**Hand-over note: tree climbing robot for maker clubs**

I visited a group of outdoor maker clubs. They want an Arduino tree climbing robot that members build from a kit, then send up a trunk with a small camera or sensor. They would take about 50 kits a year. It should be a middle-priced hobby kit. Cost matters more than looks, and members have only hand tools.

What they need:

- Climbs straight, bare trunks of 100 to 200 mm diameter. Steering is not needed.
- Carries 0.75 kg, strapped on. There must also be somewhere to tie a 3 mm safety line.
- Climbs at 60 mm a minute or more.
- Runs for 2 hours on its own batteries, with no cable to the ground.
- Weighs no more than 2 kg without the payload, because members carry it to the tree.
- Fits a carrying bag: at most 600 mm long and 200 mm across, in whatever position it stops.
- Works outdoors in dry weather, on rough and dusty bark.
- Stays on the tree if the power fails.
- Does not damage itself or come apart if a member's program runs a motor too far. They were firm on this, since beginners write the programs.
- Uses a standard Arduino Uno, with its own hole pattern and sockets. The USB socket must stay reachable.
- The electronics must be in plain view and within reach of a probe, as the clubs teach wiring with it.

One switch should cut all power, and another should start the climb. The choice of processes and suppliers is open.

The designer's answer:

**What the tree asks for**

I plan for a robot of 1.7 kg. With the payload that is 2.45 kg, or 24 N. With the payload hanging from the frame, the centre of gravity will lie up to about 70 mm out from where the robot holds the bark, so the weight also tips it away from the trunk. The grip must resist that with the power off, on any trunk from 100 to 200 mm.

**Stepping instead of rolling**

Driven wheels would climb faster. At a friction of 0.5 they need at least 24 N of squeeze from each side just to carry 24 N, more on loose bark. Springs would have to keep that up over a 100 mm change in diameter, and the wheels would need a brake.

I choose an inchworm: two grippers joined by a spine that lengthens and shortens. One gripper always holds while the other moves. The cost is speed, since only half of the spine's travel time gains height.

**Eight points in the bark**

Each gripper has two U-shaped leg pairs, hinged 57 mm apart on axes along the trunk. Each U carries a steel point on both arms, 96 mm apart. That spacing resists the tipping: 24 N × 70 / 96 = 17.5 N outward on the upper two points, about 9 N each, and as much inward on the lower two. A single arm per side would have no such couple.

The points touch a 200 mm trunk with the legs at 25 degrees and a 100 mm trunk at 47 degrees. The program uses -4 to 70 degrees. The 100 mm trunk is the harder one, because the weight hangs furthest out. There the bark pushes 9 / sin 47° = 12 N across an upper point, 19 mm from the hinge, and 9 / cos 47° = 13 N along a lower one, 50 mm from it. Together that makes about 0.9 N m to open the leg pair.

One motor per gripper with linked legs would save two motors. On uneven bark, though, the first side to bite would stop the other, so each pair gets its own 12 V gearmotor of 7 rpm, rated 1 N m. The program drives it at half duty, for about 1.5 N m at a stall: 1.5 / 0.05 / 2 = 15 N a point. Gear friction, estimated at 1.3 N m, holds the legs without power.

The legs are 19.05 x 3.18 mm aluminium 5052. If the spine stalls at 110 N, each of four points takes 27.5 N. At the idle pivot hole, where 12 mm of width remains, that gives 27.5 × 50 / 20 = 69 MPa, at most doubled to 138 MPa at the hole's edge. This alloy yields at about 190 MPa. The points are hardened 1.4 mm pins. Sunk 5 mm, each sees about 27.5 × 7 / 0.27 = 710 MPa, which is why they must be hardened steel.

**Hinges that line up**

The driven arm is screwed to a hub with a D bore, so the flat carries the torque. The other arm turns on a brass bush. The bush's bolt has 0.25 mm of float all round in the pivot plate, so it settles in line with the motor shaft before it is tightened. Spring pins keep the plates square to the bent backbone.

The program must know when a leg has bitten. A trimmer potentiometer sits inside the U on the hinge line, turned by a printed blade. The blade has 0.2 mm of play in its slot, about 1.8 degrees of lost motion, so the program ignores the first moments after a reversal.

**A spine that cannot drop**

A cord winch can only pull, and a belt needs a brake. An M6 x 1 threaded rod pushes, pulls and locks: its thread slope is 0.06, far below any dry friction.

The hardest lift is the upper gripper with its legs and the payload, about 1.5 kg or 15 N. On a dry thread the 250 rpm motor's rated 0.14 N m gives about 120 N, eight times that. The excess is for dirt and tight guides, and the program watches the current and stops the spine at about 110 N. At full reach 223 mm of rod is free and would buckle at about 1,030 N.

Two ball bearings in a milled block take the thrust, and an Oldham coupling passes only torque to the rod. A 12.7 mm nut is clamped on the upper backbone.

Two 4.76 mm stainless rods slide in brass tubes and stop the grippers twisting. The play is 0.09 mm, and 69 mm of each rod is still in its tube at full reach. Pinching such thin tubes would close the play, so they are bonded under saddles. The solid rods are pinched.

**Ends of travel that ignore the program**

The hard stops are 128 mm apart. A switch at each end sits in the line for its own direction, so it stops the motor whatever the program says. Should a switch fail, a bent strip meets the lower gripper at the short end, only 0.4 mm past the switch, which must be set with care. At the long end a collar locked on the rod lands on the nut's seat, 10 mm past the switch, so the halves can't part.

**Electronics in view**

A metal deck would be tougher but would hide the wiring behind it. I use a 3 mm clear acrylic plate, 88 x 160 mm, bolted to the upper slide arms. It carries the Uno with its USB and power sockets facing sideways, a board with two L298 bridges for the legs, and a third bridge for the spine. An 11.1 V lithium pack on the lower gripper feeds the motors. It also feeds the logic, through the Uno's VIN pin and a separate 5 V regulator. A two-pole toggle cuts both supplies.

Wires to the lower gripper hang in one taped loop, clamped at its foot so that the solder joints carry no pull. The lower trimmers, run switch and limit switches plug into keyed sockets.

**Making fifty sets**

Nothing here repays a mould or die. Plates, legs, backbones and tabs are laser cut and, where needed, bent. Holes that set alignment are drilled in jigs. Clamps, nut seat and thrust block are milled from 6061 bar; hubs, bushes and collars are turned. The sensor parts are printed in PETG. The driver board is a printed circuit. Motors, bearings, coupling, controller, switches and battery pack are bought.

**Putting it together**

1. Build both grippers with motors, legs and sensors.
2. Fit the thrust block, rod, coupling and spine motor to the lower one, and the nut and tubes to the upper one.
3. Run the rod into the nut.
4. Pass the guide rods down through the tubes, which set them in line, then tighten their clamps.
5. Lock on the stop collar, then add the deck and wiring.

Once the power switch, the driver board and the wires to the grippers are off, the deck comes away without loosening the guides. The battery pack lifts off hook-and-loop pads.

**Check against the brief**

- **Trunks of 100 to 200 mm:** met by geometry, at 47 and 25 degrees. Bite in different barks is to be tested.
- **Payload of 0.75 kg and safety line:** met for the spine, 15 N against 110 N. Straps and line use 4 mm eyes in the upper slide arms. What a caught fall pulls there is still to be worked out.
- **60 mm a minute:** met without load, also near the end of the pack. The bridges leave about 9 V, so the spine runs at 3.1 mm/s. A 118 mm stride takes 76 s of spine and about 11 s of legs, or 81 mm a minute. At 3.2 V a cell, 91 s of spine and 13 s of legs still give 68. A 200 rpm spine motor would push harder, but fall to about 56 there. The climb with payload on a low pack is to be timed.
- **2 hours:** met on paper. The pack feeds motors and logic for 24.4 Wh / (8 + 2.2) W = 2.4 h, to be tested. A 9 V block for the logic would give 0.55 Ah / 0.2 A = 2.75 h on paper, but less at that current: it sags below the 7 V the regulators need too soon.
- **2 kg:** not shown yet. 1.7 kg estimated, up to 1.9 kg with the new leg gears and stops, to be weighed.
- **Size:** met as drawn, but for the wire loop. It is about 400 mm long closed and 512 mm extended with its wires, 163 mm across the feet, and about 130 mm deep without the loop. That is soft, but bulges as the spine closes; whether it folds into 200 mm is to be tried. With worm gears the width is to be checked again.
- **Holding without power:** the spine locks. The legs need up to 0.9 N m against an estimated 1.3 N m, to be tested. A payload strapped further out than the frame needs more. With people below, that is too little: the leg motors need self-locking worm gears, which also spare them the long stall. With the leg stops they may add 200 g at most, and their motors, which lie crosswise, must still be shown to clear the trunk and the spine motor.
- **Program errors:** at both ends of the spine, switches stop the motor. Should one fail, the hard stops must bear a stalled spine, about 320 N on a dry thread and half as much again greased. Strip, collar and bearings have to be worked out for that. Missed for the legs: they have no stops, and a program that drives them at full duty stalls them at about 3 N m, above the gearboxes' peak of 2 N m. A program that ignores the spine's current can also bend the points and the legs, and nothing keeps one from opening both grippers at once, so the safety line must stay on. The legs need fixed stops that, like their gears, bear a full stall. The driver board needs current limits for the spine and for each leg motor, which a lasting stall would burn out, and an interlock that opens a gripper only while the other holds or a button is pressed by hand; how it senses a hold is to be worked out.
- **Dry outdoor use:** to be tested on dusty bark. Boards, screw and slides are bare, so dust needs brushing off and rain is excluded.
- **Uno, visible wiring and switches:** met. A 9 V block would cover the middle of the Uno, and the wires of its barrel plug would cross in front of the USB socket. With the pack on the VIN pin there is neither. Two thin supply wires pass over the Uno's face, and bend aside for a probe. The five signal plugs sit under the driver board, so their lines are probed at the far end.
- **Hand tools:** met. The joints are screws, driven pins, light press fits, glue and solder.
- **Middle price:** not costed. Parts and work for 50 sets must be priced before release, and the clubs asked what they would pay.

Three more weak spots stay open. Until the worm gears are in, the gripping legs' motors stay stalled at about 1.5 N m through the spine's stroke, above their steady rating of 1 N m. The upper legs carry load along their motor shafts through the hubs' set screws: 12 N each in a normal climb, 55 N if the spine stalls. A thrust washer in the 1 mm gap between hub and motor plate must take that. The wire loop can catch on twigs, and needs a coiled sleeve that draws it in. I accept that with no steering, which the brief doesn't ask for, the robot may drift round the trunk.

The model that follows doesn't have the worm gears, leg stops, current limits, interlock, thrust washers or coiled sleeve yet. All six hold up its release.

design.py (build123d, millimetres) builds the pieces and their assembly, and ends with product, the parts list, where each made piece names the folder of its shop programs. Its other words: bodies: what moves as one, the first standing still; joins: how the copies of a body hold; joints: a tree, each at 0 in the pose drawn; stops: copies that meet at the end of a range; couples: gears, screws, belts and cables; followers: pushed along until they touch; cables: drawn only; order: each copy with the way it comes from, and how far; show: about six seconds of the product at work; stands: false if it is held, hung or bolted down; mounted: what a wall, door or bench holds; yearly: how many are made in a year; spec: the ratings, loads, sizes and flows of such a product; drives: what moves each axis; tools: tool points with their payload. Part 1 of 3:

FILE: design.py
"""Inchworm two grippers of four pointed legs each, joined by a screw-driven spine."""
import math

from build123d import *

# x runs across the clear plate, y from its outer face toward the trunk, z up the trunk.

# Stock
BAR_W, BAR_T, BAR_R = 19.05, 3.18, 4  # 3/4 x 1/8 inch aluminium; its inside bend radius is that of the brake
SHEET, SHEET_R = 2, 2
M2_CLEAR, M25_CLEAR, M3_CLEAR, M4_CLOSE, M4_CLEAR = 2.4, 2.9, 3.4, 4.1, 4.5
M25_SINK = 5.6
EDGE, ROD_EDGE = 0.3, 0.5  # lead-in chamfers
PINCH = 0.03  # a jaw is drawn so far into what it grips

# Leg pair: a U from a 216 long blank, about its own axis
LEG_H, LEG_ARM = 95, 66.5
LEG_BACK = 14.5  # axis to the outside of the web
LEG_TIP = LEG_ARM - LEG_BACK
LEG_BORE = 7
LEG_X, LEG_Y = 28.5, 38
LEG_OPEN, LEG_SHUT = -4, 70  # degrees from the plate's plane toward the trunk
LEG_GRIP = 35  # points 5 deep in a trunk of 170; they meet one of 200 at 25 degrees and one of 100 at 47
POSE = {"upper right legs": LEG_OPEN, "upper left legs": 14, "lower right legs": LEG_GRIP, "lower left legs": LEG_GRIP}
FOOT_L, FOOT_BOLT_IN, FOOT_BOLT_PITCH = 9.5, 5.7, 10
PIN_D, PIN_OUT, PIN_IN, PIN_POINT, PIN_TAIL = 1.4, 9.5, 2.3, 4, 1
FOOT_GAP, FOOT_HEEL = 0.4, 1.5  # the clamp stands on its heel and on the pin, and is relieved between them
PIN_GROOVE = PIN_D / 2 * (1 + 2 ** 0.5)  # from the leg to the root of the 90 degree vee
HUB_D, HUB_H, HUB_GAP = 17.5, 6.5, 1
HUB_CIRCLE = 12.7  # four M3 screws
HUB_SPIGOT_D, HUB_SPIGOT_H = 6.95, 2.5
BUSH_D, BUSH_L, BUSH_FLANGE_D, BUSH_FLANGE_T = 6.92, 3.4, 9.5, 1.5
PIVOT_NUT_AF, PIVOT_NUT_HEX, PIVOT_NUT_H, PIVOT_FLANGE_D, PIVOT_FLANGE_T = 7, 3.9, 5.7, 9.5, 1  # M4 flange lock nut
CAP_BACK, CAP_T, CAP_HOLE, CAP_GAP = 7, 2.6, 6.1, 0.6
BLADE_L, BLADE_T, BLADE_H, WHEEL_SLOT, WHEEL_SLOT_DEPTH = 14, 1, 1.6, 1.2, 1.5  # the blade turns the wheel, and lets the leg have its end play
WHEEL_D, WHEEL_T = 18, 2.5
POT_D, POT_FLATS, POT_H, POT_BOSS_D, POT_BOSS_H, POT_GAP = 12, 10, 3.5, 4.1, 5, 0.2
POT_TURN = -45  # its tags point away from the web's sweep
STEM_D, STEM_FOOT_AF, STEM_FOOT_H, STEM_POCKET = 7, 11, 12, 7.5
STEM_POCKET_AF = PIVOT_NUT_AF + 0.3  # leaves room for epoxy round the flats of the pivot's nut
STEM_HEAD_D, STEM_HEAD_T, STEM_CHEEK_L, STEM_CHEEK_H, STEM_CHEEK_GAP = 14, 1.5, 6, 2.4, 10.2

# Leg gearmotor, about its output shaft
GEARBOX_D, GEARBOX_L, CAN_D, CAN_L, END_CAP_L = 33, 30, 27.5, 31, 3
SHAFT_OFF, SHAFT_D, SHAFT_FLAT, SHAFT_L, SHAFT_PLAY = 4.5, 5, 4.5, 12.5, 0.02
BOSS_D, BOSS_HOLE, BOSS_H, MOTOR_SCREW_PITCH = 8, 8.1, 2.5, 26
MOTOR_X = LEG_X - SHAFT_OFF
TAG_R, TAG_H, TAG_TURN = 10.5, 5, 35
VENT_TURN, VENT_Z, VENT_L, VENT_W, STAKE_TURN = -10, 11, 11, 7, -10

# Gripper frame, about the middle of its backbone, motors toward +z
FRAME_HALF = (LEG_H + HUB_H + HUB_GAP + BUSH_FLANGE_T) / 2
FRAME_END = FRAME_HALF + BAR_T
LEG_Z = FRAME_HALF - HUB_GAP - HUB_H - LEG_H / 2
MOTOR_PLATE_L, PIVOT_PLATE_L = 82, 69
FRAME_BOLTS_Y = (35, 43)
DOWEL_D, DOWEL_X, DOWEL_Y, DOWEL_L, DOWEL_LONG = 2, 6, 44, 6, 10  # spring pins, which keep the plates square to the backbone
BOLT_X = 6.5  # each side of the screw
UPPER_BOLT_X, EAR_W, EAR_L = 8, 25, 10  # the upper arms' spacers stand wider, on ears of the backbone, and the stop collar passes between them
TRIMMER_Z = LEG_Z + LEG_H / 2 - BAR_T - CAP_T - CAP_GAP - WHEEL_T - POT_GAP  # the top of its body
BUSH_Z = BUSH_FLANGE_T - FRAME_HALF
STEM_L = TRIMMER_Z - POT_H - (BUSH_Z + BUSH_L + PIVOT_FLANGE_T)

# Layers, from the clear plate toward the trunk
PLATE_W, PLATE_H, PLATE_T, PLATE_R, PLATE_Z = 88, 160, 3, 11, 294
STANDOFF, ARM_SPACER = 6, 12
ARM_Y = PLATE_T + STANDOFF
ARM_BACK = ARM_Y + BAR_T
BACK_Y = ARM_BACK + ARM_SPACER

# Spine
UPPER_Z = 342
LOWER_Z = FRAME_END + GEARBOX_L + CAN_L + END_CAP_L + TAG_H
SPAN = UPPER_Z - LOWER_Z
ROD_L, GUIDE_D, GUIDE_X = 305, 4.76, 41
GUIDE_Y = ARM_BACK + GUIDE_D / 2
GUIDE_START = 30  # from the lower gripper's middle
TUBE_D, TUBE_WALL, TUBE_L, TUBE_Z = 5.56, 0.355, 115, 289  # 7/32 x 0.014 inch
ARM_L = 89
UPPER_ARMS = (37, -37)
LOWER_ARMS = (15, -37)
CLAMP_BOLT_X, CLAMP_BOLT_PITCH, CLAMP_H = 33.5, 11.5, 6.7
CLAMP_BODY, CLAMP_GAP = 12, 0.6
CLAMP_RIB, CLAMP_RIB_H, CLAMP_RIB_X = 1, 0.4, CLAMP_BOLT_X - 1.5  # so near the screws that a sixth of their pull reaches the guide: 220 N at 0.4 N m
TUBE_BOND = 0.05  # round the thin tube in its clamp, filled with retaining compound: a pinch would close its 0.09 of play on the rod
EYE_D, EYE_X, ARM_GROOVE_D = 4, 18, 10  # eyes for a payload's straps and a safety line, and the stop collar's way past the arm
CLAMP_TOE = ARM_L / 2 - GUIDE_X
CLAMP_AXIS = GUIDE_D / 2 - CLAMP_GAP
SCREW_D, SCREW_PITCH, NUT_AF, NUT_L = 6, 1, 10, 12.7
SCREW_Y = BACK_Y - BAR_T - NUT_AF / 2
NUT_Z, NUT_BOLT_Z, SEAT_L, SEAT_H, SEAT_SLOT = -12.5, 10.5, 29, 12.9, 13
SEAT_WAY, SEAT_WAY_FLOOR = 7, 4.5  # the screw's way through the seat's cheeks
STOP_D, STOP_L = 9, 12  # the collar on the screw's end
KEEPER_ARM_X, KEEPER_ARM_TOP = (8.6, 17.6), 22
THRUST_Z, THRUST_BOLT_Z, THRUST_L, THRUST_FOOT_L, THRUST_FOOT_T = -11, 14.5, 12, 37, 2.7
THRUST_SHOULDER_D, THRUST_RELIEF_D = 11.4, 13.7
BEARING_D, BEARING_W, BEARING_SEAT_D = 13, 5, 12.99  # 686 in a K7 seat
COLLAR_D, COLLAR_BORE = 8, 6.1
COLLAR_L = THRUST_L - 2 * BEARING_W
SEAT_DEPTH = BEARING_W + 0.05  # the shoulder is 0.1 shorter than the collar, so the nuts can't load the balls
COUPLING_D, COUPLING_HUB, COUPLING_DISC, COUPLING_TENON = 15, 6.5, 5, (4, 2)  # Oldham coupling 15 x 18
SPINE_D, SPINE_GEARS, SPINE_CAN_D, SPINE_CAN_L, SPINE_OFF = 37, 22, 34.5, 30.8, 7  # 37 mm gear motor
SPINE_BOSS_D, SPINE_BOSS_H, SPINE_SHAFT_L, SPINE_RING = 12, 6, 21, 31
SPINE_BOLT_TURNS, SPINE_RIM = (30, 150, 270), 0.5
SPINE_FACE = FRAME_END + BAR_T
COUPLING_Z = SPINE_FACE - SPINE_SHAFT_L - COUPLING_DISC / 2
SCREW_START = COUPLING_Z - COUPLING_DISC / 2
SCREW_END = LOWER_Z - SCREW_START + ROD_L
SPINE_RPM = 250  # without load; 200 would be too slow near the end of the pack

# Limit switches, 20 x 10 x 6.4
SWITCH_L, SWITCH_H, SWITCH_T, SWITCH_BELOW, SWITCH_PITCH, SWITCH_TAGS = 19.8, 10.2, 6.4, 2.9, 9.5, (-8, 0.8, 8)
SWITCH_HINGE, LEVER_L, LEVER_W, LEVER_T, LEVER_HOME = (-8.6, 7.6), 16, 3.6, 0.3, 2  # it switches at 5 degrees, and is free at 12.5
BUTTON_X, BUTTON_HOME, BUTTON_PRESSED, BUTTON_FREE = -2.5, 7.9, 8, 8.9  # it switches at 8.4
LONG_STOP_X, LONG_STOP_Z, LONG_STOP_SPACER = 13.1, 13, 2  # the spacers bring the lever's middle onto the screw
LEVER_REST = math.degrees(math.asin((LONG_STOP_X - SCREW_D / 2 - SWITCH_HINGE[1] - LEVER_T / 2) / LEVER_L))  # on the thread; the stop collar lifts its tip 1.5 and opens the switch
SHORT_STOP_X, SHORT_STOP_Y, SHORT_STOP_DROP, STRIP_W = 10, 39, 12, 16
STRIP_H = SHORT_STOP_DROP + BUTTON_PRESSED  # the strip's end stops the segments before the button is home
SPAN_MIN = 2 * FRAME_END + STRIP_H  # between the grippers' middles
SPAN_MAX = SCREW_END - STOP_L - (NUT_Z + SEAT_L / 2) - LOWER_Z  # the collar lands on the nut's seat after a stroke of 128, 10 beyond where it opens the switch

# Cell pack and its angles
CELL_D, PACK_L, PAD_T = 18.5, 68, 5
ANGLE_W, ANGLE_T, ANGLE_L, ANGLE_BOLT_X = 19, 2, 71, 18
PACK_Z = sum(LOWER_ARMS) / 2
LOOP_CLAMP_D, LOOP_CLAMP_WALL, LOOP_CLAMP_BASE, LOOP_CLAMP_Z = 8, 1.2, 16, 133  # midway between the rod clamps, clear of their screws

# Boards, in x and z of the robot
PCB_T, BOARD_SPACER = 1.6, 3
PCB_Y = -STANDOFF - PCB_T
UNO_X, UNO_Z = 32, 444  # the corner by the barrel socket
UNO_HOLES = [(14, 2.5), (15.2, 50.8), (66, 35.6), (66, 7.6)]  # Arduino Uno pattern; the first three are used
DRIVER_W, DRIVER_H, DRIVER_X, DRIVER_Z = 79.4, 63.5, -1.2, 339.3
DRIVER_HOLES = [(-0.5, 353.5), (34.5, 312), (-36.9, 312)]
POLE_PITCH = 5
TERMINALS = {"J1": (5, -26.5, 359.5, 1), "J2": (3, -3, 364.5, 1), "J3": (6, 22.5, 359.5, 1), "J4": (6, -16, 314, -1), "J5": (6, 15.5, 314, -1)}  # poles, x, z, side of the wires
SOCKET_PITCH, SOCKET_ENDS, SOCKET_H, SOCKET_BODY, PLUG_OUT, SOCKET_IN = 1.25, 4.5, 4.25, (-1.6, 2.45), 5.5, 3.3  # JST GH, side entry, under the board's edge
SOCKET_X, SOCKET_Z = DRIVER_X - DRIVER_W / 2 + SOCKET_IN, DRIVER_Z + DRIVER_H / 2 - SOCKET_IN
SOCKETS = {"J6": (7, 11.5, SOCKET_Z, 0), "J7": (2, -35.5, SOCKET_Z, 0), "J8": (4, SOCKET_X, 351, 90), "J9": (6, SOCKET_X, 339.5, 90), "J10": (5, SOCKET_X, 328, 90)}  # poles, x, z, turn of the mouth from up to left
GRID, GRID_HOLE, GRID_X, GRID_Z, GRID_COUNT = 2.54, 1, 34, 335, (3, 14)  # the board is printed, and perforated only in this free field
CHIP_X = (-13.5, 20.5)
CHIP_RISE, CHIP_ROWS, CHIP_PITCH, CHIP_TAB_T = 22.5, (9.58, 4.5), 1.27, 1.6  # Multiwatt 15
LEAD_D, LEAD_L = 0.5, 3.5  # of the capacitors on the spine's bridge
SINK_TOP, SINK_H, SINK_BASE, SINK_L, SINK_HOLE_Y = 341, 21, 4.5, 17, -2.5
SINK_FINS, SINK_FIN, SINK_PITCH, SINK_CUT, SINK_CUT_PITCH = 8, 1.5, 4.6, 2, 6.4
SINK_RIB, SINK_RIB_H = 2.5, 0.8  # along both ends of the chip's face
SINK_W = (SINK_FINS - 1) * SINK_PITCH + SINK_FIN
REST_W, REST_H, REST_Z = 10, CHIP_RISE + SINK_HOLE_Y - SINK_L / 2, 334.5
BOARD_POSTS = [(-27, 367.2), (24, 367.2)]  # they take a screwdriver's push on the upper terminals
SILVER_W, SILVER_L, SILVER_WEB, SILVER_FRONT, SILVER_REAR = 44, 22, 2.5, 4.5, 5
SILVER_FINS, SILVER_FIN, SILVER_PITCH, SILVER_HOLE = 8, 1.2, 2.8, (12.5, 1.5)
SILVER_Z = PLATE_Z - 0.5 - SILVER_L / 2
HANGER_W, HANGER_PITCH, HANGER_TILT = 10, 16, 16
TOGGLE_TAB_X, TOGGLE_TAB_W, TOGGLE_Y, TOGGLE_NOSE, TOGGLE_HOLE = 44.5, 14, -18.5, 11.5, 6.2
TOGGLE_TAB_HOLES, TOGGLE_FOOT = [(0.5, 1.5), (-5, -2)], 10
TOGGLE_TILT, TOGGLE_PIVOT, TOGGLE_WASHER_T = 12.5, 6.9, 0.5
TOGGLE_Z = UPPER_Z + UPPER_ARMS[0] + CLAMP_BOLT_PITCH / 2
RUN_TAB_X, RUN_TAB_Z, RUN_TAB_H, RUN_TAB_W, RUN_TAB_FOOT, RUN_TAB_BOLT = -23.5, 383, 19, 13, 10.5, 6.5
RUN_TAB_FACE = [(-3, -RUN_TAB_W / 2), (-8.5, -7.5), (-22.5, -4), (-20.5, 14), (-4.5, 13), (-3, RUN_TAB_W / 2)]
RUN_AT, RUN_TILT, RUN_PITCH, RUN_WINDOW, RUN_TRAVEL = (-12.5, 3), 16, 13, (7.8, 5), 2.5
TIE_D = 9

UP, DOWN = (Align.CENTER, Align.CENTER, Align.MIN), (Align.CENTER, Align.CENTER, Align.MAX)
CORNER = (Align.MIN, Align.MIN, Align.MIN)

# Hole patterns
HUB_HOLES = [(a * HUB_CIRCLE / 8 ** 0.5, b * HUB_CIRCLE / 8 ** 0.5) for a in (1, -1) for b in (1, -1)]
FOOT_HOLES = [(LEG_TIP - FOOT_BOLT_IN, side * FOOT_BOLT_PITCH / 2) for side in (1, -1)]
FRAME_HOLES = [(0, y) for y in FRAME_BOLTS_Y]
DOWEL_HOLES = [(side * DOWEL_X, DOWEL_Y) for side in (1, -1)]
AXIS_HOLES = [(side * LEG_X, LEG_Y) for side in (1, -1)]
MOTOR_HOLES = [(side * MOTOR_X + way * MOTOR_SCREW_PITCH / 2, LEG_Y) for side in (1, -1) for way in (1, -1)]
UPPER_ARM_HOLES, LOWER_ARM_HOLES, EYE_HOLES = ([(side * x, 0) for side in (1, -1)] for x in (UPPER_BOLT_X, BOLT_X, EYE_X))
CLAMP_HOLES = [(side * CLAMP_BOLT_X, way * CLAMP_BOLT_PITCH / 2) for side in (1, -1) for way in (1, -1)]
ANGLE_HOLES = [(side * ANGLE_BOLT_X, 0) for side in (1, -1)]
BRACKET_HOLES = [(1.5 * CELL_D + ANGLE_T - ANGLE_BOLT_X, z - PACK_Z) for z in LOWER_ARMS]
NUT_HOLES = [(side * BOLT_X, NUT_Z + way * NUT_BOLT_Z) for side in (1, -1) for way in (1, -1)]
THRUST_HOLES = [(side * BOLT_X, THRUST_Z + way * THRUST_BOLT_Z) for side in (1, -1) for way in (1, -1)]
UPPER_ARM_BOLTS = [(x, z) for z in UPPER_ARMS for x, _ in UPPER_ARM_HOLES]
LOWER_ARM_BOLTS = [(x, z) for z in LOWER_ARMS for x, _ in LOWER_ARM_HOLES]
SPINE_HOLES = [(SPINE_RING / 2 * math.cos(math.radians(a)), SCREW_Y - SPINE_OFF + SPINE_RING / 2 * math.sin(math.radians(a))) for a in SPINE_BOLT_TURNS]
LONG_STOP_HOLES = [(LONG_STOP_X, LONG_STOP_Z + way * SWITCH_PITCH / 2) for way in (1, -1)]
SHORT_STOP_HOLES = [(SHORT_STOP_Y + way * SWITCH_PITCH / 2, -SHORT_STOP_DROP) for way in (1, -1)]
UNO_POSTS = [(UNO_X - u, UNO_Z - v) for u, v in UNO_HOLES[:3]]
HANGER_BOLT = (SILVER_HOLE[0] + HANGER_PITCH * math.sin(math.radians(HANGER_TILT)), SILVER_Z + SILVER_HOLE[1] + HANGER_PITCH * math.cos(math.radians(HANGER_TILT)))
RUN_HOLES = [(RUN_AT[0] + side * RUN_PITCH / 2 * math.cos(math.radians(RUN_TILT)), RUN_AT[1] - side * RUN_PITCH / 2 * math.sin(math.radians(RUN_TILT))) for side in (1, -1)]
RUN_BOLT = (RUN_TAB_X + RUN_TAB_BOLT, RUN_TAB_Z)
PLATE_HOLES = [*UNO_POSTS, *DRIVER_HOLES, HANGER_BOLT, RUN_BOLT, *[(x, UPPER_Z + z) for x, z in UPPER_ARM_BOLTS]]
KEEPER_OUTLINE = [(-BAR_W / 2, NUT_Z - SEAT_L / 2), (BAR_W / 2, NUT_Z - SEAT_L / 2), (BAR_W / 2, NUT_Z + NUT_BOLT_Z), (KEEPER_ARM_X[1], NUT_Z + SEAT_L / 2 + 3),
                  (KEEPER_ARM_X[1], KEEPER_ARM_TOP), (KEEPER_ARM_X[0], KEEPER_ARM_TOP), (KEEPER_ARM_X[0], NUT_Z + SEAT_L / 2 + 8), (0, NUT_Z + SEAT_L / 2), (-BAR_W / 2, NUT_Z + SEAT_L / 2)]
CHIP_PINS = [((7 - k) * CHIP_PITCH, CHIP_ROWS[k % 2]) for k in range(15)]

# Middle lines of the bent strips
LEG_LINE = [(x, way * (LEG_H - BAR_T) / 2) for x, way in ((LEG_TIP, 1), (BAR_T / 2 - LEG_BACK, 1), (BAR_T / 2 - LEG_BACK, -1), (LEG_TIP, -1))]
BACKBONE_LINE = [(y, way * (FRAME_HALF - BAR_T / 2)) for y, way in ((LEG_Y + BAR_W / 2, 1), (BACK_Y + BAR_T / 2, 1), (BACK_Y + BAR_T / 2, -1), (LEG_Y + BAR_W / 2, -1))]
STRIP_LINE = [(-5, -SHEET / 2), (SHORT_STOP_X - SHEET / 2, -SHEET / 2), (SHORT_STOP_X - SHEET / 2, -STRIP_H)]
TOGGLE_TAB_LINE = [(CLAMP_BOLT_X - TOGGLE_FOOT / 2, ARM_Y - SHEET / 2), (TOGGLE_TAB_X + SHEET / 2, ARM_Y - SHEET / 2), (TOGGLE_TAB_X + SHEET / 2, TOGGLE_Y - TOGGLE_NOSE)]
RUN_TAB_LINE = [(-4, SHEET / 2 - RUN_TAB_H), (0, SHEET / 2 - RUN_TAB_H), (0, -SHEET / 2), (RUN_TAB_FOOT, -SHEET / 2)]


def poles(ref):
    """x and z of each pin of a terminal block, pole 1 first."""
    count, x, z, side = TERMINALS[ref]
    return [(x - side * (k - (count - 1) / 2) * POLE_PITCH, z) for k in range(count)]


def bent_section(middle, thick, radius):
    """The section of a strip that is bent along its middle line."""
    with BuildSketch() as section:
        with BuildLine():
            FilletPolyline(*middle, radius=radius + thick / 2)
        trace(line_width=thick)
    return section.sketch


def rims(builder, d):
    """The round edges of this diameter."""
    return builder.edges().filter_by(GeomType.CIRCLE).filter_by(lambda edge: abs(2 * edge.radius - d) < 0.001)


# ---------------------------------------------------------------- legs

def make_leg_pair():
    section = Plane.XZ * bent_section(LEG_LINE, BAR_T, BAR_R)
    with BuildPart() as leg:
        extrude(section, BAR_W / 2, both=True)
        Hole(LEG_BORE / 2)  # H7
        ends = rims(leg, LEG_BORE).sort_by(Axis.Z)
        chamfer([ends[0], ends[-1]], EDGE)
        with Locations(*HUB_HOLES, *FOOT_HOLES):  # in both arms: the key reaches the hub screws through the far one
            Hole(M3_CLEAR / 2)
    return leg.part


def make_foot_clamp():
    with BuildPart() as clamp:
        Box(FOOT_L, BAR_W, BAR_T, align=(Align.MAX, Align.CENTER, Align.MIN))
        with BuildSketch(Plane.XZ):
            Polygon((-PIN_IN - PIN_GROOVE, 0), (-PIN_IN + PIN_GROOVE, 0), (-PIN_IN, PIN_GROOVE), align=None)
        extrude(amount=BAR_W, both=True, mode=Mode.SUBTRACT)
        Box(FOOT_L - FOOT_HEEL, BAR_W, FOOT_GAP, align=(Align.MAX, Align.CENTER, Align.MIN), mode=Mode.SUBTRACT)
        with Locations(*[(x - LEG_TIP, y) for x, y in FOOT_HOLES]):
            Hole(M3_CLEAR / 2)
    return clamp.part


def hub_bore():
    """For a 5 mm D shaft: the flat carries the torque, and the set screw takes up the play."""
    with BuildSketch() as bore:
        Circle(SHAFT_D / 2)
        with Locations((0, SHAFT_FLAT - SHAFT_D / 2)):
            Rectangle(SHAFT_D, SHAFT_D, align=(Align.CENTER, Align.MIN), mode=Mode.SUBTRACT)
    return bore.sketch


def make_hub():
    with BuildPart() as hub:
        Cylinder(HUB_D / 2, HUB_H, align=UP)
        Cylinder(HUB_SPIGOT_D / 2, HUB_SPIGOT_H, align=DOWN)
        ends = hub.edges().group_by(Axis.Z)
        chamfer(ends[0] + ends[-1], EDGE)
        extrude(hub_bore(), HUB_H, both=True, mode=Mode.SUBTRACT)
        with Locations((0, 0, HUB_H)):
            Cone(SHAFT_FLAT - SHAFT_D / 2, SHAFT_D / 2 + EDGE, SHAFT_D - SHAFT_FLAT + EDGE, align=DOWN, mode=Mode.SUBTRACT)  # lead-in
        with Locations(*HUB_HOLES):
            Hole(1.5)  # M3
        with Locations(Plane.XZ.offset(-HUB_D / 2) * Pos(0, HUB_H / 2)):
            Cylinder(1.5, HUB_D / 2, align=UP, mode=Mode.SUBTRACT)  # M3 set screw
    return hub.part


def make_pivot_bush():
    with BuildPart() as bush:
        Cylinder(BUSH_FLANGE_D / 2, BUSH_FLANGE_T, align=DOWN)
        Cylinder(BUSH_D / 2, BUSH_L, align=UP)
        chamfer(bush.edges().group_by(Axis.Z)[-1], EDGE)
        Hole(M4_CLOSE / 2)
    return bush.part


def make_sensor_cap():
    """Is glued to the arm round the heads of the hub screws, which stay in reach; its blade turns the trimmer's wheel."""
    with BuildPart() as cap:
        with Locations((-CAP_BACK, 0)):
            Box(CAP_BACK + BAR_W / 2, BAR_W, CAP_T, align=(Align.MIN, Align.CENTER, Align.MIN))
        fillet(cap.edges().filter_by(Axis.Z).group_by(Axis.X)[-1], 1.5)
        with BuildSketch():
            with Locations(*HUB_HOLES):
                Circle(CAP_HOLE / 2)
            with Locations(*HUB_HOLES[2:]):
                Rectangle(CAP_BACK, CAP_HOLE, align=(Align.MAX, Align.CENTER))
        extrude(amount=CAP_T, mode=Mode.SUBTRACT)
        with BuildSketch():
            SlotOverall(BLADE_L, BLADE_T, rotation=90)
        extrude(amount=-BLADE_H)
    return cap.part


def make_trimmer_holder():
    """Carries the pivot's nut in its foot and the trimmer between its cheeks. A spanner on the foot sets the trimmer's zero while the bolt is tightened."""
    flare = (STEM_HEAD_D - STEM_D) / 2 + 1
    with BuildPart() as holder:
        with BuildSketch():
            RegularPolygon(STEM_FOOT_AF / 2, 6, major_radius=False)
        extrude(amount=STEM_FOOT_H)
        Cylinder(STEM_D / 2, STEM_L, align=UP)
        with Locations((0, 0, STEM_L - STEM_HEAD_T)):
            Cone(STEM_D / 2, STEM_HEAD_D / 2, flare, align=DOWN)
        with Locations((0, 0, STEM_L)):
            Cylinder(STEM_HEAD_D / 2, STEM_HEAD_T, align=DOWN)
            Cylinder(STEM_HEAD_D / 2, STEM_CHEEK_H, align=UP)
            Box(STEM_HEAD_D, STEM_CHEEK_GAP, STEM_CHEEK_H, align=UP, mode=Mode.SUBTRACT)
            with GridLocations(STEM_HEAD_D + STEM_CHEEK_L, 0, 2, 1):
                Box(STEM_HEAD_D, STEM_HEAD_D, STEM_CHEEK_H, align=UP, mode=Mode.SUBTRACT)  # square ends
            Cylinder(POT_BOSS_D / 2 + 0.15, POT_BOSS_H + 0.5, align=DOWN, mode=Mode.SUBTRACT)
        with BuildSketch():
            RegularPolygon(STEM_POCKET_AF / 2, 6, major_radius=False)
        extrude(amount=STEM_POCKET, mode=Mode.SUBTRACT)
        with BuildSketch(Plane.XY.offset(STEM_POCKET)):
            RegularPolygon(STEM_POCKET_AF / 2, 6, major_radius=False)
        extrude(amount=3, taper=45, mode=Mode.SUBTRACT)  # a roof that prints without support
    return holder.part


# ---------------------------------------------------------------- frames

def make_motor_plate():
    with BuildPart() as plate:
        with BuildSketch():
            with Locations((0, LEG_Y)):
                RectangleRounded(MOTOR_PLATE_L, BAR_W, 2)
        extrude(amount=BAR_T)
        with Locations(*AXIS_HOLES):
            Hole(BOSS_HOLE / 2)
        chamfer(rims(plate, BOSS_HOLE).group_by(Axis.Z)[-1], EDGE)
        with Locations(*FRAME_HOLES):
            Hole(M3_CLEAR / 2)
        with Locations(*DOWEL_HOLES):
            Hole(DOWEL_D / 2)
        with Locations(Plane.XY.reverse()):
            with Locations(*[Plane.XY.reverse().to_local_coords(Vector(x, y)) for x, y in MOTOR_HOLES]):
                CounterSinkHole(M25_CLEAR / 2, M25_SINK / 2, counter_sink_angle=90)
    return plate.part


def make_pivot_plate():
    with BuildPart() as plate:
        with BuildSketch():
            with Locations((0, LEG_Y)):
                RectangleRounded(PIVOT_PLATE_L, BAR_W, 2)
        extrude(amount=BAR_T)
        with Locations(*AXIS_HOLES):
            Hole(M4_CLEAR / 2)  # each bush floats into line with its motor's shaft before its bolt is tightened
        with Locations(*FRAME_HOLES):
            Hole(M3_CLEAR / 2)
        with Locations(*DOWEL_HOLES):
            Hole(DOWEL_D / 2)
    return plate.part


def backbone(web_holes, ears=()):
    section = Plane.YZ * bent_section(BACKBONE_LINE, BAR_T, BAR_R)
    with BuildPart() as bone:
        extrude(section, BAR_W / 2, both=True)
        for z in ears:
            with BuildSketch(Plane.XZ.offset(-BACK_Y)):
                with Locations((0, z)):
                    RectangleRounded(EAR_W, EAR_L, 2)
            extrude(amount=-BAR_T)
        with Locations(*FRAME_HOLES):
            Hole(M3_CLEAR / 2)
        with Locations(*DOWEL_HOLES):
            Hole(DOWEL_D / 2)
        with Locations(*[Plane.XZ * Pos(x, z) for x, z in web_holes]):
            Hole(M3_CLEAR / 2)
    return bone.part


def make_upper_backbone():
    return backbone(UPPER_ARM_BOLTS + NUT_HOLES, UPPER_ARMS)


def make_lower_backbone():
    return backbone(LOWER_ARM_BOLTS + THRUST_HOLES)


def make_upper_slide_arm():
    with BuildPart() as arm:
        Box(ARM_L, BAR_W, BAR_T, align=DOWN)
        with Locations(*UPPER_ARM_HOLES, *CLAMP_HOLES):
            Hole(M3_CLEAR / 2)
        with Locations(*EYE_HOLES):
            Hole(EYE_D / 2)
        with Locations(Location((0, 0, SCREW_Y - ARM_BACK), (90, 0, 0))):
            Cylinder(ARM_GROOVE_D / 2, BAR_W, mode=Mode.SUBTRACT)
        with Locations(*[Location((side * GUIDE_X, 0, GUIDE_D / 2), (90, 0, 0)) for side in (1, -1)]):
            Cylinder(TUBE_D / 2, BAR_W, mode=Mode.SUBTRACT)  # seats of the tubes
    return arm.part


def make_lower_slide_arm():
    with BuildPart() as arm:
        Box(ARM_L, BAR_W, BAR_T, align=DOWN)
        with Locations(*LOWER_ARM_HOLES, *CLAMP_HOLES, *ANGLE_HOLES):
            Hole(M3_CLEAR / 2)
    return arm.part


def slide_clamp(groove, foot_x, foot_w, foot_h):
    """About the guide's line: the screws draw the foot down onto the arm, and the groove in the toe lies over the guide."""
    with BuildPart() as clamp:
        with Locations((CLAMP_TOE - BAR_W, 0, CLAMP_H)):
            Box(CLAMP_BODY, BAR_W, CLAMP_H, align=(Align.MIN, Align.CENTER, Align.MAX))
            Box(BAR_W, BAR_W, BAR_T, align=(Align.MIN, Align.CENTER, Align.MAX))
        with Locations((foot_x, 0)):
            Box(foot_w, BAR_W, foot_h, align=DOWN)
        with Locations(Location((0, 0, CLAMP_AXIS), (90, 0, 0))):
            Cylinder(groove / 2, BAR_W, mode=Mode.SUBTRACT)
        with Locations(*[(x - GUIDE_X, y) for x, y in CLAMP_HOLES[:2]]):
            Hole(1.5)  # M3
    return clamp.part


def make_tube_clamp():
    """A saddle: its whole body lies flat on the arm, so no torque of its screws squeezes the tube."""
    return slide_clamp(TUBE_D + 2 * TUBE_BOND, CLAMP_TOE - BAR_W + CLAMP_BODY / 2, CLAMP_BODY, CLAMP_GAP)


def make_rod_clamp():
    """A toe clamp: its foot is a rib, which the screws draw the last 0.2 down, so that the toe pinches the rod."""
    return slide_clamp(GUIDE_D, CLAMP_RIB_X - GUIDE_X, CLAMP_RIB, CLAMP_RIB_H)


def make_guide_tube():
    with BuildPart() as tube:
        Cylinder(TUBE_D / 2, TUBE_L, align=UP)
        Hole(TUBE_D / 2 - TUBE_WALL)
    return tube.part


def make_guide_rod():
    with BuildPart() as rod:
        Cylinder(GUIDE_D / 2, ROD_L, align=UP)
        chamfer(rod.edges().filter_by(GeomType.CIRCLE), ROD_EDGE)
    return rod.part


# ---------------------------------------------------------------- spine drive

def make_nut_seat():
    with BuildPart() as seat:
        Box(BAR_W, SEAT_L, SEAT_H, align=UP)
        with Locations((0, 0, BAR_T)):
            Box(BAR_W, SEAT_SLOT, SEAT_H, align=UP, mode=Mode.SUBTRACT)
        with Locations((0, 0, SEAT_WAY_FLOOR)):
            Box(SEAT_WAY, SEAT_L, SEAT_H, align=UP, mode=Mode.SUBTRACT)
        with Locations(*[(x, z - NUT_Z) for x, z in NUT_HOLES]):
            Hole(M3_CLEAR / 2)
    return seat.part


def make_nut_keeper():
    with BuildPart() as keeper:
        with BuildSketch():
            Polygon(*KEEPER_OUTLINE, align=None)
        extrude(amount=BAR_T)
        with Locations(*NUT_HOLES):
            Hole(M3_CLEAR / 2)
        with Locations(*LONG_STOP_HOLES):
            Hole(M2_CLEAR / 2)
    return keeper.part


def make_thrust_block():
    base = BACK_Y - SCREW_Y
    with BuildPart() as block:
        with Locations((0, base, 0)):
            Box(BAR_W, THRUST_FOOT_T, THRUST_FOOT_L, align=(Align.CENTER, Align.MAX, Align.CENTER))
        Hole(THRUST_RELIEF_D / 2)  # the bearings pass and the nuts turn in it
        Box(BAR_W, 2 * base, THRUST_L)
        Hole(THRUST_SHOULDER_D / 2)
        with Locations(*[(0, 0, way * (THRUST_L - SEAT_DEPTH) / 2) for way in (1, -1)]):
            Cylinder(BEARING_SEAT_D / 2, SEAT_DEPTH, mode=Mode.SUBTRACT)  # K7 seats for two 686 bearings
        ends = rims(block, BEARING_SEAT_D).sort_by(Axis.Z)
        chamfer([ends[0], ends[-1]], EDGE)
        with Locations(*[Plane.XZ * Pos(x, z - THRUST_Z) for x, z in THRUST_HOLES]):
            Hole(M3_CLEAR / 2)
    return block.part


def make_thrust_collar():
    with BuildPart() as collar:
        Cylinder(COLLAR_D / 2, COLLAR_L)
        Hole(COLLAR_BORE / 2)
    return collar.part


def make_stop_collar():
    """Is locked flush on the screw's end. It opens the long stop switch and, should the screw run on, lands on the nut's seat."""
    with BuildPart() as collar:
        Cylinder(STOP_D / 2, STOP_L, align=DOWN)
        chamfer(collar.edges().filter_by(GeomType.CIRCLE), EDGE)
        Hole(SCREW_D / 2)  # M6
    return collar.part


def make_spine_motor_bracket():
    with BuildPart() as bracket:
        with BuildSketch():
            with Locations((0, SCREW_Y - SPINE_OFF)):
                Circle(SPINE_D / 2 + SPINE_RIM)
            with Locations((0, LEG_Y + BAR_W / 2)):
                Rectangle(BAR_W, LEG_Y, align=(Align.CENTER, Align.MAX))
            with Locations((0, LEG_Y)), GridLocations(2 * MOTOR_X, 0, 2, 1):
                Circle(GEARBOX_D / 2 + SPINE_RIM, mode=Mode.SUBTRACT)  # room for the leg motors
        extrude(amount=BAR_T)
        with Locations((0, SCREW_Y)):
            Hole(SPINE_BOSS_D / 2 + 0.15)
        with Locations(*FRAME_HOLES, *SPINE_HOLES):
            Hole(M3_CLEAR / 2)
        with Locations(*DOWEL_HOLES):
            Hole(DOWEL_D / 2)
    return bracket.part


def make_switch_strip():
    section = Plane.XZ.offset(-SHORT_STOP_Y) * bent_section(STRIP_LINE, SHEET, SHEET_R)
    with BuildPart() as strip:
        extrude(section, STRIP_W / 2, both=True)
        with Locations(*FRAME_HOLES):
            Hole(M3_CLEAR / 2)
        with Locations(*[Plane.YZ * Pos(y, z) for y, z in SHORT_STOP_HOLES]):
            Hole(M2_CLEAR / 2)
    return strip.part


def make_pack_bracket():
    with BuildPart() as angle:
        Box(ANGLE_W, ANGLE_T, ANGLE_L, align=(Align.MIN, Align.MIN, Align.CENTER))
        Box(ANGLE_T, ANGLE_W, ANGLE_L, align=(Align.MIN, Align.MIN, Align.CENTER))
        with Locations(*[Plane.XZ * Pos(x, z) for x, z in BRACKET_HOLES]):
            Hole(M3_CLEAR / 2)
    return angle.part


# ---------------------------------------------------------------- electronics deck

def make_electronics_plate():
    with BuildPart() as plate:
        with BuildSketch():
            with Locations((0, PLATE_H / 2)):
                RectangleRounded(PLATE_W, PLATE_H, PLATE_R)
            with Locations(*[(x, z - PLATE_Z) for x, z in PLATE_HOLES]):
                Circle(M3_CLEAR / 2, mode=Mode.SUBTRACT)
        extrude(amount=PLATE_T)
    return plate.part


def make_driver_board():
    def local(points):
        return [(x - DRIVER_X, z - DRIVER_Z) for x, z in points]
    with BuildPart() as board:
        with BuildSketch():
            Rectangle(DRIVER_W, DRIVER_H)
            with Locations(*local(DRIVER_HOLES)):
                Circle(1.6, mode=Mode.SUBTRACT)
            with Locations(*local(pin for ref in TERMINALS for pin in poles(ref))):
                Circle(0.65, mode=Mode.SUBTRACT)
            with Locations(*local((x + u, SINK_TOP + v) for x in CHIP_X for u, v in CHIP_PINS)):
                Circle(0.5, mode=Mode.SUBTRACT)
            with Locations(*local([(GRID_X, GRID_Z)])), GridLocations(GRID, GRID, *GRID_COUNT):
                Circle(GRID_HOLE / 2, mode=Mode.SUBTRACT)
        extrude(amount=PCB_T)
    return board.part


def black_sink_section():
    with BuildSketch() as section:
        Rectangle(SINK_W, SINK_H, align=(Align.CENTER, Align.MAX))
        with Locations((0, -SINK_BASE - SINK_H / 2)), GridLocations(SINK_PITCH, 0, SINK_FINS - 1, 1):
            SlotOverall(SINK_H, SINK_PITCH - SINK_FIN, rotation=90, mode=Mode.SUBTRACT)
        with GridLocations(SINK_W - SINK_RIB, 0, 2, 1):
            Rectangle(SINK_RIB, SINK_RIB_H, align=(Align.CENTER, Align.MIN))
    return section.sketch


def make_black_heat_sink():
    section = Plane.XZ * black_sink_section()
    with BuildPart() as sink:
        extrude(section, SINK_L / 2, both=True)
        with Locations((0, 0, -SINK_BASE)), GridLocations(0, SINK_CUT_PITCH, 1, 2):
            Box(SINK_W, SINK_CUT, SINK_H, align=DOWN, mode=Mode.SUBTRACT)  # cross cuts, which leave pins
        with Locations((0, SINK_HOLE_Y)):
            Hole(1.5)  # M3
    return sink.part


def make_sink_rest():
    """Stands between the board and a black sink, so that a knock doesn't bend the chip's leads."""
    with BuildPart() as rest:
        Box(REST_W, REST_W, REST_H, align=UP)
    return rest.part


def silver_sink_section():
    with BuildSketch() as section:
        Rectangle(SILVER_W, SILVER_WEB, align=(Align.MIN, Align.MAX))
        with Locations(*[(SILVER_W - k * SILVER_PITCH, SILVER_REAR) for k in range(SILVER_FINS)]):
            Rectangle(SILVER_FIN, SILVER_REAR + SILVER_WEB + SILVER_FRONT, align=(Align.MAX, Align.MAX))
    return section.sketch


def make_silver_heat_sink():
    section = silver_sink_section()
    with BuildPart() as sink:
        extrude(section, SILVER_L / 2, both=True)
        with Locations(Plane.XZ * Pos(*SILVER_HOLE)):
            Hole(M3_CLEAR / 2)
    return sink.part


def make_sink_hanger():
    with BuildPart() as hanger:
        with BuildSketch():
            with Locations((0, -HANGER_PITCH / 2)):
                SlotCenterToCenter(HANGER_PITCH, HANGER_W, rotation=90)
            with Locations((0, 0), (0, -HANGER_PITCH)):
                Circle(M3_CLEAR / 2, mode=Mode.SUBTRACT)
        extrude(amount=SHEET)
    return hanger.part


def make_toggle_tab():
    section = bent_section(TOGGLE_TAB_LINE, SHEET, SHEET_R)
    with BuildPart() as tab:
        extrude(section, TOGGLE_TAB_W / 2, dir=(0, 0, 1), both=True)
        fillet(tab.edges().filter_by(Axis.X).group_by(Axis.Y)[0], 5)
        with Locations((CLAMP_BOLT_X, ARM_Y, 0)):  # the foot lies under both screws of a tube clamp
            Box(TOGGLE_FOOT, SHEET, BAR_W / 2 + CLAMP_BOLT_PITCH / 2, align=(Align.CENTER, Align.MAX, Align.MAX))
        with Locations(*[Plane.XZ * Pos(CLAMP_BOLT_X, z) for z in (0, -CLAMP_BOLT_PITCH)]):
            Hole(M3_CLEAR / 2)
        with Locations(Plane.YZ.offset(TOGGLE_TAB_X) * Pos(TOGGLE_Y, 0)):
            Hole(TOGGLE_HOLE / 2)  # M6 x 0.75 bush
        with Locations(*[Plane.YZ.offset(TOGGLE_TAB_X) * Pos(y, z) for y, z in TOGGLE_TAB_HOLES]):
            Hole(M3_CLEAR / 2)
    return tab.part


def make_run_switch_tab():
    section = bent_section(RUN_TAB_LINE, SHEET, SHEET_R)
    with BuildPart() as tab:
        extrude(section, RUN_TAB_W / 2, dir=(0, 0, 1), both=True)
        with BuildSketch(Plane.XZ.offset(RUN_TAB_H)):
            Polygon(*RUN_TAB_FACE[::-1], align=None)
            with Locations(Location(RUN_AT, -RUN_TILT)):
                Rectangle(*RUN_WINDOW, mode=Mode.SUBTRACT)
        extrude(amount=SHEET, dir=(0, 1, 0))
        with Locations(*[Plane.XZ * Pos(x, z) for x, z in RUN_HOLES]):
            Hole(M2_CLEAR / 2)
        with Locations(Plane.XZ * Pos(RUN_TAB_BOLT, 0)):
            Hole(M3_CLEAR / 2)
    return tab.part


# ---------------------------------------------------------------- bought units

def make_leg_gearbox():
    """The face lies on z = 0 and the shaft points down."""
    with BuildPart() as gearbox:
        with Locations((-SHAFT_OFF, 0)):
            Cylinder(GEARBOX_D / 2, GEARBOX_L, align=UP)
        chamfer(gearbox.edges().group_by(Axis.Z)[-1], 0.6)
        with Locations((-SHAFT_OFF, 0)):
            with GridLocations(MOTOR_SCREW_PITCH, 0, 2, 1):
                Cylinder(1.25, 4.5, align=UP, mode=Mode.SUBTRACT)  # M2.5
            with Locations((0, 0, 2)), PolarLocations(GEARBOX_D / 2, 2, STAKE_TURN):
                Box(1.6, 4, 2, mode=Mode.SUBTRACT)  # where the shell is staked to the face plate
        Cylinder(BOSS_D / 2, BOSS_H, align=DOWN)
        Cylinder(SHAFT_D / 2 + 0.01, 12, mode=Mode.SUBTRACT)  # sintered bush
    return gearbox.part


def make_leg_motor_can():
    with BuildPart() as can:
        Cylinder(CAN_D / 2, CAN_L, align=UP)
        with BuildSketch(*[Plane.YZ.rotated((0, 0, turn)).offset(CAN_D / 2) for turn in (VENT_TURN, VENT_TURN + 180)]):
            with Locations((0, VENT_Z)):
                SlotOverall(VENT_L, VENT_W, rotation=90)  # vents
        extrude(amount=-1.5, mode=Mode.SUBTRACT)
    return can.part


def make_leg_motor_cap():
    with BuildPart() as cap:
        Cylinder(CAN_D / 2, END_CAP_L, align=UP)
        chamfer(cap.edges().group_by(Axis.Z)[-1], 0.8)
        Cylinder(4, END_CAP_L + 1.5, align=UP)  # rear bearing
    return cap.part


def make_leg_motor_tags():
    with BuildPart() as tags:
        with PolarLocations(TAG_R, 2):
            Box(0.5, 2.8, TAG_H, align=UP)
        with Locations((0, 0, 1.5)):
            Cylinder(1.15, 2.5, align=UP)  # end of the rotor's shaft
    return tags.part


def make_leg_motor_shaft():
    with BuildPart() as shaft:
        with Locations((0, 0, -SHAFT_L)):
            Cylinder((SHAFT_D - SHAFT_PLAY) / 2, SHAFT_L + 5.9, align=UP)
        chamfer(shaft.edges().group_by(Axis.Z)[0], 0.3)
        with Locations((0, SHAFT_FLAT - SHAFT_D / 2 - SHAFT_PLAY, -BOSS_H - 1)):
            Box(SHAFT_D, SHAFT_D, SHAFT_L, align=(Align.CENTER, Align.MIN, Align.MAX), mode=Mode.SUBTRACT)
    return shaft.part

def make_spine_motor():
    with BuildPart() as motor:
        with Locations((0, -SPINE_OFF)):
            Cylinder(SPINE_D / 2, SPINE_GEARS, align=UP)
            Cylinder(SPINE_CAN_D / 2, SPINE_GEARS + SPINE_CAN_L, align=UP)
        fillet(motor.edges().group_by(Axis.Z)[-1], 2)
        with Locations((0, -SPINE_OFF)), PolarLocations(SPINE_RING / 2, 6, 30):
            Cylinder(1.5, 4, align=UP, mode=Mode.SUBTRACT)  # M3
        with Locations((0, -SPINE_OFF, SPINE_GEARS + SPINE_CAN_L)):
            Cylinder(5, 2.5, align=UP)
            with PolarLocations(11, 2):
                Box(0.5, 3, 6, align=UP)  # terminals
        Cylinder(SPINE_BOSS_D / 2, SPINE_BOSS_H, align=DOWN)
        Cylinder(SCREW_D / 2 + 0.02, 2 * SPINE_BOSS_H, mode=Mode.SUBTRACT)
    return motor.part


def make_spine_motor_shaft():
    with BuildPart() as shaft:
        with Locations((0, 0, -SPINE_SHAFT_L)):
            Cylinder(SCREW_D / 2 - 0.01, SPINE_SHAFT_L + SPINE_BOSS_H - 0.1, align=UP)
        chamfer(shaft.edges().group_by(Axis.Z)[0], 0.5)
        with Locations((0, -2.5, -SPINE_SHAFT_L)):
            Box(SCREW_D, SCREW_D, 12, align=(Align.CENTER, Align.MAX, Align.MIN), mode=Mode.SUBTRACT)
    return shaft.part


def make_coupling_hub():
    """Stands on its tenon, which runs along x."""
    with BuildPart() as hub:
        Cylinder(COUPLING_D / 2, COUPLING_HUB + COUPLING_TENON[1], align=UP)
        with GridLocations(0, COUPLING_D + COUPLING_TENON[0], 1, 2):
            Box(COUPLING_D, COUPLING_D, COUPLING_TENON[1], align=UP, mode=Mode.SUBTRACT)
        Hole(SCREW_D / 2)
        chamfer(hub.edges().group_by(Axis.Z)[-1], EDGE)
        with Locations(Plane.XZ.rotated((0, 0, 45)) * Pos(0, COUPLING_TENON[1] + COUPLING_HUB / 2)):
            Cylinder(1.5, COUPLING_D / 2, align=UP, mode=Mode.SUBTRACT)  # M3 set screw
    return hub.part


def make_coupling_disc():
    with BuildPart() as disc:
        Cylinder(COUPLING_D / 2, COUPLING_DISC)
        for way in (1, -1):
            with Locations(Location((0, 0, way * (COUPLING_DISC - COUPLING_TENON[1]) / 2), (0, 0, -45 * way))):
                Box(COUPLING_D + 1, *COUPLING_TENON, mode=Mode.SUBTRACT)
    return disc.part


def make_trimmer_wheel():
    with BuildPart() as wheel:
        Cylinder(WHEEL_D / 2, WHEEL_T, align=DOWN)
        with PolarLocations(WHEEL_D / 2 + 0.2, 24):
            Cylinder(0.6, WHEEL_T, align=DOWN, mode=Mode.SUBTRACT)  # knurl
        Cylinder(1.5, WHEEL_T + 2.5, align=DOWN)  # spindle
        Box(WHEEL_SLOT, WHEEL_D, WHEEL_SLOT_DEPTH, align=DOWN, mode=Mode.SUBTRACT)  # screwdriver slot
    return wheel.part


def make_trimmer_body():
    with BuildPart() as body:
        Cylinder(POT_D / 2, POT_H, align=DOWN)
        Box(POT_D, POT_FLATS, POT_H, align=DOWN, mode=Mode.INTERSECT)
        Cylinder(POT_BOSS_D / 2, POT_H + POT_BOSS_H, align=DOWN)
        Cylinder(1.53, 2.4, align=DOWN, mode=Mode.SUBTRACT)
        with Locations((POT_D / 2, 0, -POT_H + 0.6)), GridLocations(0, 2, 1, 3):
            Box(5, 1, 0.4)  # tags
    return body.part


def make_foot_pin():
    with BuildPart() as pin:
        with BuildSketch(Plane.XZ):
            Polygon((0, -BAR_W / 2 - PIN_TAIL), (PIN_D / 2, -BAR_W / 2 - PIN_TAIL), (PIN_D / 2, BAR_W / 2 + PIN_OUT - PIN_POINT), (0.05, BAR_W / 2 + PIN_OUT), (0, BAR_W / 2 + PIN_OUT), align=None)
        revolve(axis=Axis.Z)
    return pin.part


def make_threaded_rod():
    with BuildPart() as rod:
        Cylinder(SCREW_D / 2, ROD_L, align=DOWN)
        chamfer(rod.edges().group_by(Axis.Z)[0], 0.6)
    return rod.part


def make_limit_switch():
    """The origin lies midway between the holes, on a broad side; the button points to +y."""
    top = SWITCH_H - SWITCH_BELOW
    with BuildPart() as case:
        with Locations((0, top - SWITCH_H / 2)):
            Box(SWITCH_L, SWITCH_H, SWITCH_T, align=UP)
        chamfer(case.edges().filter_by(Axis.Z), 0.4)
        with GridLocations(SWITCH_PITCH, 0, 2, 1):
            Hole(1.175)
        with Locations(Location((BUTTON_X, top, SWITCH_T / 2), (90, 0, 0))):
            Cylinder(1.05, 3.6, align=UP, mode=Mode.SUBTRACT)
        with Locations((*SWITCH_HINGE, SWITCH_T / 2)):
            Cylinder(0.65, LEVER_W + 0.2, mode=Mode.SUBTRACT)
        with Locations(*[(x, -SWITCH_BELOW, SWITCH_T / 2) for x in SWITCH_TAGS]):
            Box(0.5, 6.4, 3.2, align=(Align.CENTER, Align.MAX, Align.CENTER))
    return case.part


def make_long_stop_lever():
    with BuildPart() as lever:
        with Locations(Location((*SWITCH_HINGE, SWITCH_T / 2), (0, 0, LEVER_REST))):
            Cylinder(0.6, LEVER_W)
            Box(LEVER_L, LEVER_T, LEVER_W, align=(Align.MIN, Align.CENTER, Align.CENTER))
    return lever.part


def make_short_stop_button():
    with BuildPart() as button:
        with Locations(Location((BUTTON_X, BUTTON_FREE, SWITCH_T / 2), (90, 0, 0))):
            Cylinder(1, 4.2, align=UP)
    return button.part


def make_cell_pack():
    with BuildPart() as pack:
        with BuildSketch():
            SlotOverall(3 * CELL_D, CELL_D)
            with GridLocations(CELL_D, CELL_D + 4, 2, 2):
                Circle(3.5, mode=Mode.SUBTRACT)  # the tape sinks in between the cells
        extrude(amount=PACK_L / 2, both=True)
        chamfer(pack.faces().filter_by(Plane.XY).edges(), 0.6)
    return pack.part


def pad(length, width, thick):
    with BuildPart() as piece:
        Box(length, width, thick, align=UP)
    return piece.part


def make_controller_board():
    """In the Uno's own drawing: the origin is the corner by the barrel socket, the parts stand on z = 0."""
    with BuildPart() as board:
        with BuildSketch():
            Polygon((0, 0), (66, 0), (66, 2.5), (68.6, 5.1), (68.6, 37.8), (66, 40.4), (66, 51.8), (64.5, 53.3), (0, 53.3), align=None)
            with Locations(*UNO_HOLES):
                Circle(1.6, mode=Mode.SUBTRACT)
        extrude(amount=-PCB_T)
    return board.part


UNO_PINS = {**{f"A{k}": (50.8 + GRID * k, GRID) for k in range(6)}, **{name: (33.02 + GRID * k, GRID) for k, name in enumerate(["RESET", "3V3", "5V", "GND1", "GND2", "VIN"])},
            **{f"D{k}": (63.5 - GRID * k, 50.8) for k in range(8)}, **{name: (41.66 - GRID * k, 50.8) for k, name in enumerate(["D8", "D9", "D10", "D11", "D12", "D13", "GND3", "AREF"])}}
HEADER_H, JACK_AT, UNO_CANS = 8.5, (-1.9, 7.7, 6.5), [(18, 8), (25, 8)]


def make_controller_sockets():
    with BuildPart() as black:
        with BuildSketch():
            for first, last in (("A0", "A5"), ("RESET", "VIN"), ("D0", "D7"), ("D8", "AREF")):
                a, b = Vector(UNO_PINS[first]), Vector(UNO_PINS[last])
                with Locations((a + b) / 2):
                    Rectangle((b - a).length + GRID, GRID)
        extrude(amount=HEADER_H)
        with Locations(*[(u, v, HEADER_H) for u, v in UNO_PINS.values()]):
            Box(1.1, 1.1, 5, align=DOWN, mode=Mode.SUBTRACT)
        with Locations((JACK_AT[0], JACK_AT[1], 0)):  # barrel socket 5.5 x 2.1
            Box(3.5, 9, 11, align=(Align.MIN, Align.CENTER, Align.MIN))
            Box(13, 9, JACK_AT[2], align=(Align.MIN, Align.CENTER, Align.MIN))
        with Locations(Location(JACK_AT, (0, 90, 0))):
            Cylinder(4.1, 13, align=UP)
            Cylinder(2.74, 9, align=UP, mode=Mode.SUBTRACT)
        for u, v, length, width, high, turn in ((48, 18, 7, 7, 1, 45), (20, 34.5, 5, 5, 1, 0), (7.5, 18, 3.5, 6.5, 1.6, 0), (17, 21.5, 3, 3, 1, 0), (23.5, 15, 3, 1.6, 1, 0), (65, 28, 5, 7.6, 2.5, 0)):
            with Locations(Location((u, v), turn)):
                Box(length, width, high, align=UP)  # processor, USB bridge, regulator, comparator, transistor, programming header
        with BuildSketch():
            with Locations(*UNO_CANS):
                RectangleRounded(6.6, 6.6, 2.2)  # the capacitors' bases
        extrude(amount=1)
        with Locations((16, 14)):
            Box(4.3, 2.6, 2, align=UP)  # diode
        with Locations((12, 29.5), (15.5, 30.3), (19.5, 30.3), (21, 18), (25, 18), (28.5, 21), (36, 14.5), (28, 43), (28, 37.5), (28, 35), (59, 37.5)):
            Box(1.6, 0.8, 0.5, align=UP)  # chip resistors and lamps
    return black.part


def make_controller_cans():
    with BuildPart() as bright:
        with Locations((-6.35, 32.1, 0)):
            Box(16.3, 12, 11, align=CORNER)  # USB type B
        with Locations((-6.35, 33.8, 1.6)):
            Box(8.5, 8.6, 7.8, align=CORNER, mode=Mode.SUBTRACT)
        with Locations((-5.4, 32.1, 10.8)):
            Box(0.4, 12, 0.2, align=CORNER, mode=Mode.SUBTRACT)  # seam of its front
        with Locations(*[(u, v, 1) for u, v in UNO_CANS]):
            Cylinder(3.15, 4.8, align=UP)  # capacitors
        with BuildSketch():
            with Locations((19, 26.5)):
                SlotOverall(11, 4.4)  # crystal
            with Locations((54, 28)):
                Rectangle(6, 6)  # reset button
        extrude(amount=3.5)
        with Locations((5, 27), (3.8, 18)):
            Box(3.4, 3.2, 1, align=UP)  # fuse, regulator's tab
        with Locations((10.5, 18)), GridLocations(0, 2.3, 1, 3):
            Box(2.5, 0.8, 0.8, align=UP)  # regulator's leads
        with Locations(Location((48, 18), 45)), PolarLocations(4, 4), GridLocations(0, 0.8, 1, 8):
            Box(1, 0.35, 0.6, align=UP)  # processor's leads
    return bright.part


def make_controller_usb_tongue():
    with BuildPart() as tongue:
        with Locations((-5.85, 35.3, 3.9)):
            Box(8, 5.6, 3.2, align=CORNER)
    return tongue.part


def make_bridge_chip():
    """L298 in Multiwatt 15: the origin is the tab's hole on its back, the face looks to +y, the leads point down."""
    with BuildPart() as body:
        with Locations((0, 0, -4)):
            Box(20, 5, 10.7, align=(Align.CENTER, Align.MIN, Align.MAX))
        chamfer(body.edges().filter_by(Axis.Z).group_by(Axis.Y)[-1], 0.6)
    return body.part


def make_bridge_chip_leads():
    with BuildPart() as metal:
        with BuildSketch(Plane.XZ):
            Polygon((-10, -4), (10, -4), (10, 0), (7, 2.8), (-7, 2.8), (-10, 0), align=None)
            Circle(1.875, mode=Mode.SUBTRACT)
        extrude(amount=-CHIP_TAB_T)
        for x, row in CHIP_PINS:
            with BuildSketch(Plane.YZ.offset(x - 0.35)):
                Polygon((2.4, -14.7), (2.4, -16.2), (row - 0.25, -18.2), (row - 0.25, -CHIP_RISE - 3), (row + 0.25, -CHIP_RISE - 3), (row + 0.25, -17.7), (2.9, -15.7), (2.9, -14.7), align=None)
            extrude(amount=0.7)
    return metal.part


def terminal_housing(count):
    """Stands on the board; the wires enter from -y."""
    with BuildPart() as housing:
        with BuildSketch(Plane.YZ):
            Polygon((-4, 0), (3.6, 0), (3.6, 6.4), (3.2, 10), (-2.6, 10), (-4, 6.4), align=None)
        extrude(amount=count * POLE_PITCH / 2, both=True)
        with GridLocations(POLE_PITCH, 0, count, 1):
            with Locations((0, -4, 1.2)):
                Box(3.8, 6.4, 5.2, align=(Align.CENTER, Align.MIN, Align.MIN), mode=Mode.SUBTRACT)
            with Locations((0, 0, 6)):
                Cylinder(1.9, 4, align=UP, mode=Mode.SUBTRACT)
            Cylinder(0.55, 4, mode=Mode.SUBTRACT)
        with Locations((0, 0, 10)), GridLocations(POLE_PITCH, 0, count - 1, 1):
            Box(0.4, 8, 1.2, align=DOWN, mode=Mode.SUBTRACT)  # grooves between the poles
        with Locations((0, 2.4)), GridLocations(count * POLE_PITCH, 0, 2, 1):
            Box(1.2, 1.2, 6.4, align=UP)  # ribs, by which the blocks are joined end to end
    return housing.part


def terminal_clamps(count):
    with BuildPart() as clamps:
        with GridLocations(POLE_PITCH, 0, count, 1):
            with Locations((0, 0, 1.2)):
                Box(3.8, 4.8, 5.2, align=UP)
            with Locations((0, 0, 2)):
                Box(2.8, 6, 3.2, align=UP, mode=Mode.SUBTRACT)
            with Locations((0, 0, 6.4)):
                Cylinder(1.8, 2.2, align=UP)  # screw head
            with Locations((0, 0, 8.6)):
                Box(4, 0.6, 1.4, mode=Mode.SUBTRACT)
            with Locations((0, 0, 1.2)):
                Cylinder(0.5, 5, align=DOWN)  # pin
    return clamps.part


def make_regulator():
    """7805 in TO-220, in the same axes as the bridge chip."""
    with BuildPart() as body:
        with Locations((0, 0, -3.6)):
            Box(10, 4.5, 9.2, align=(Align.CENTER, Align.MIN, Align.MAX))
    return body.part


def make_regulator_leads():
    with BuildPart() as metal:
        with Locations((0, 0, 2.8)):
            Box(10, 1.3, 6.4, align=(Align.CENTER, Align.MIN, Align.MAX))
        with Locations(Plane.XZ):
            Hole(1.85)
        with Locations((0, 2.6, -12.8)), GridLocations(GRID, 0, 3, 1):
            Box(0.8, 0.5, 6, align=DOWN)
    return metal.part
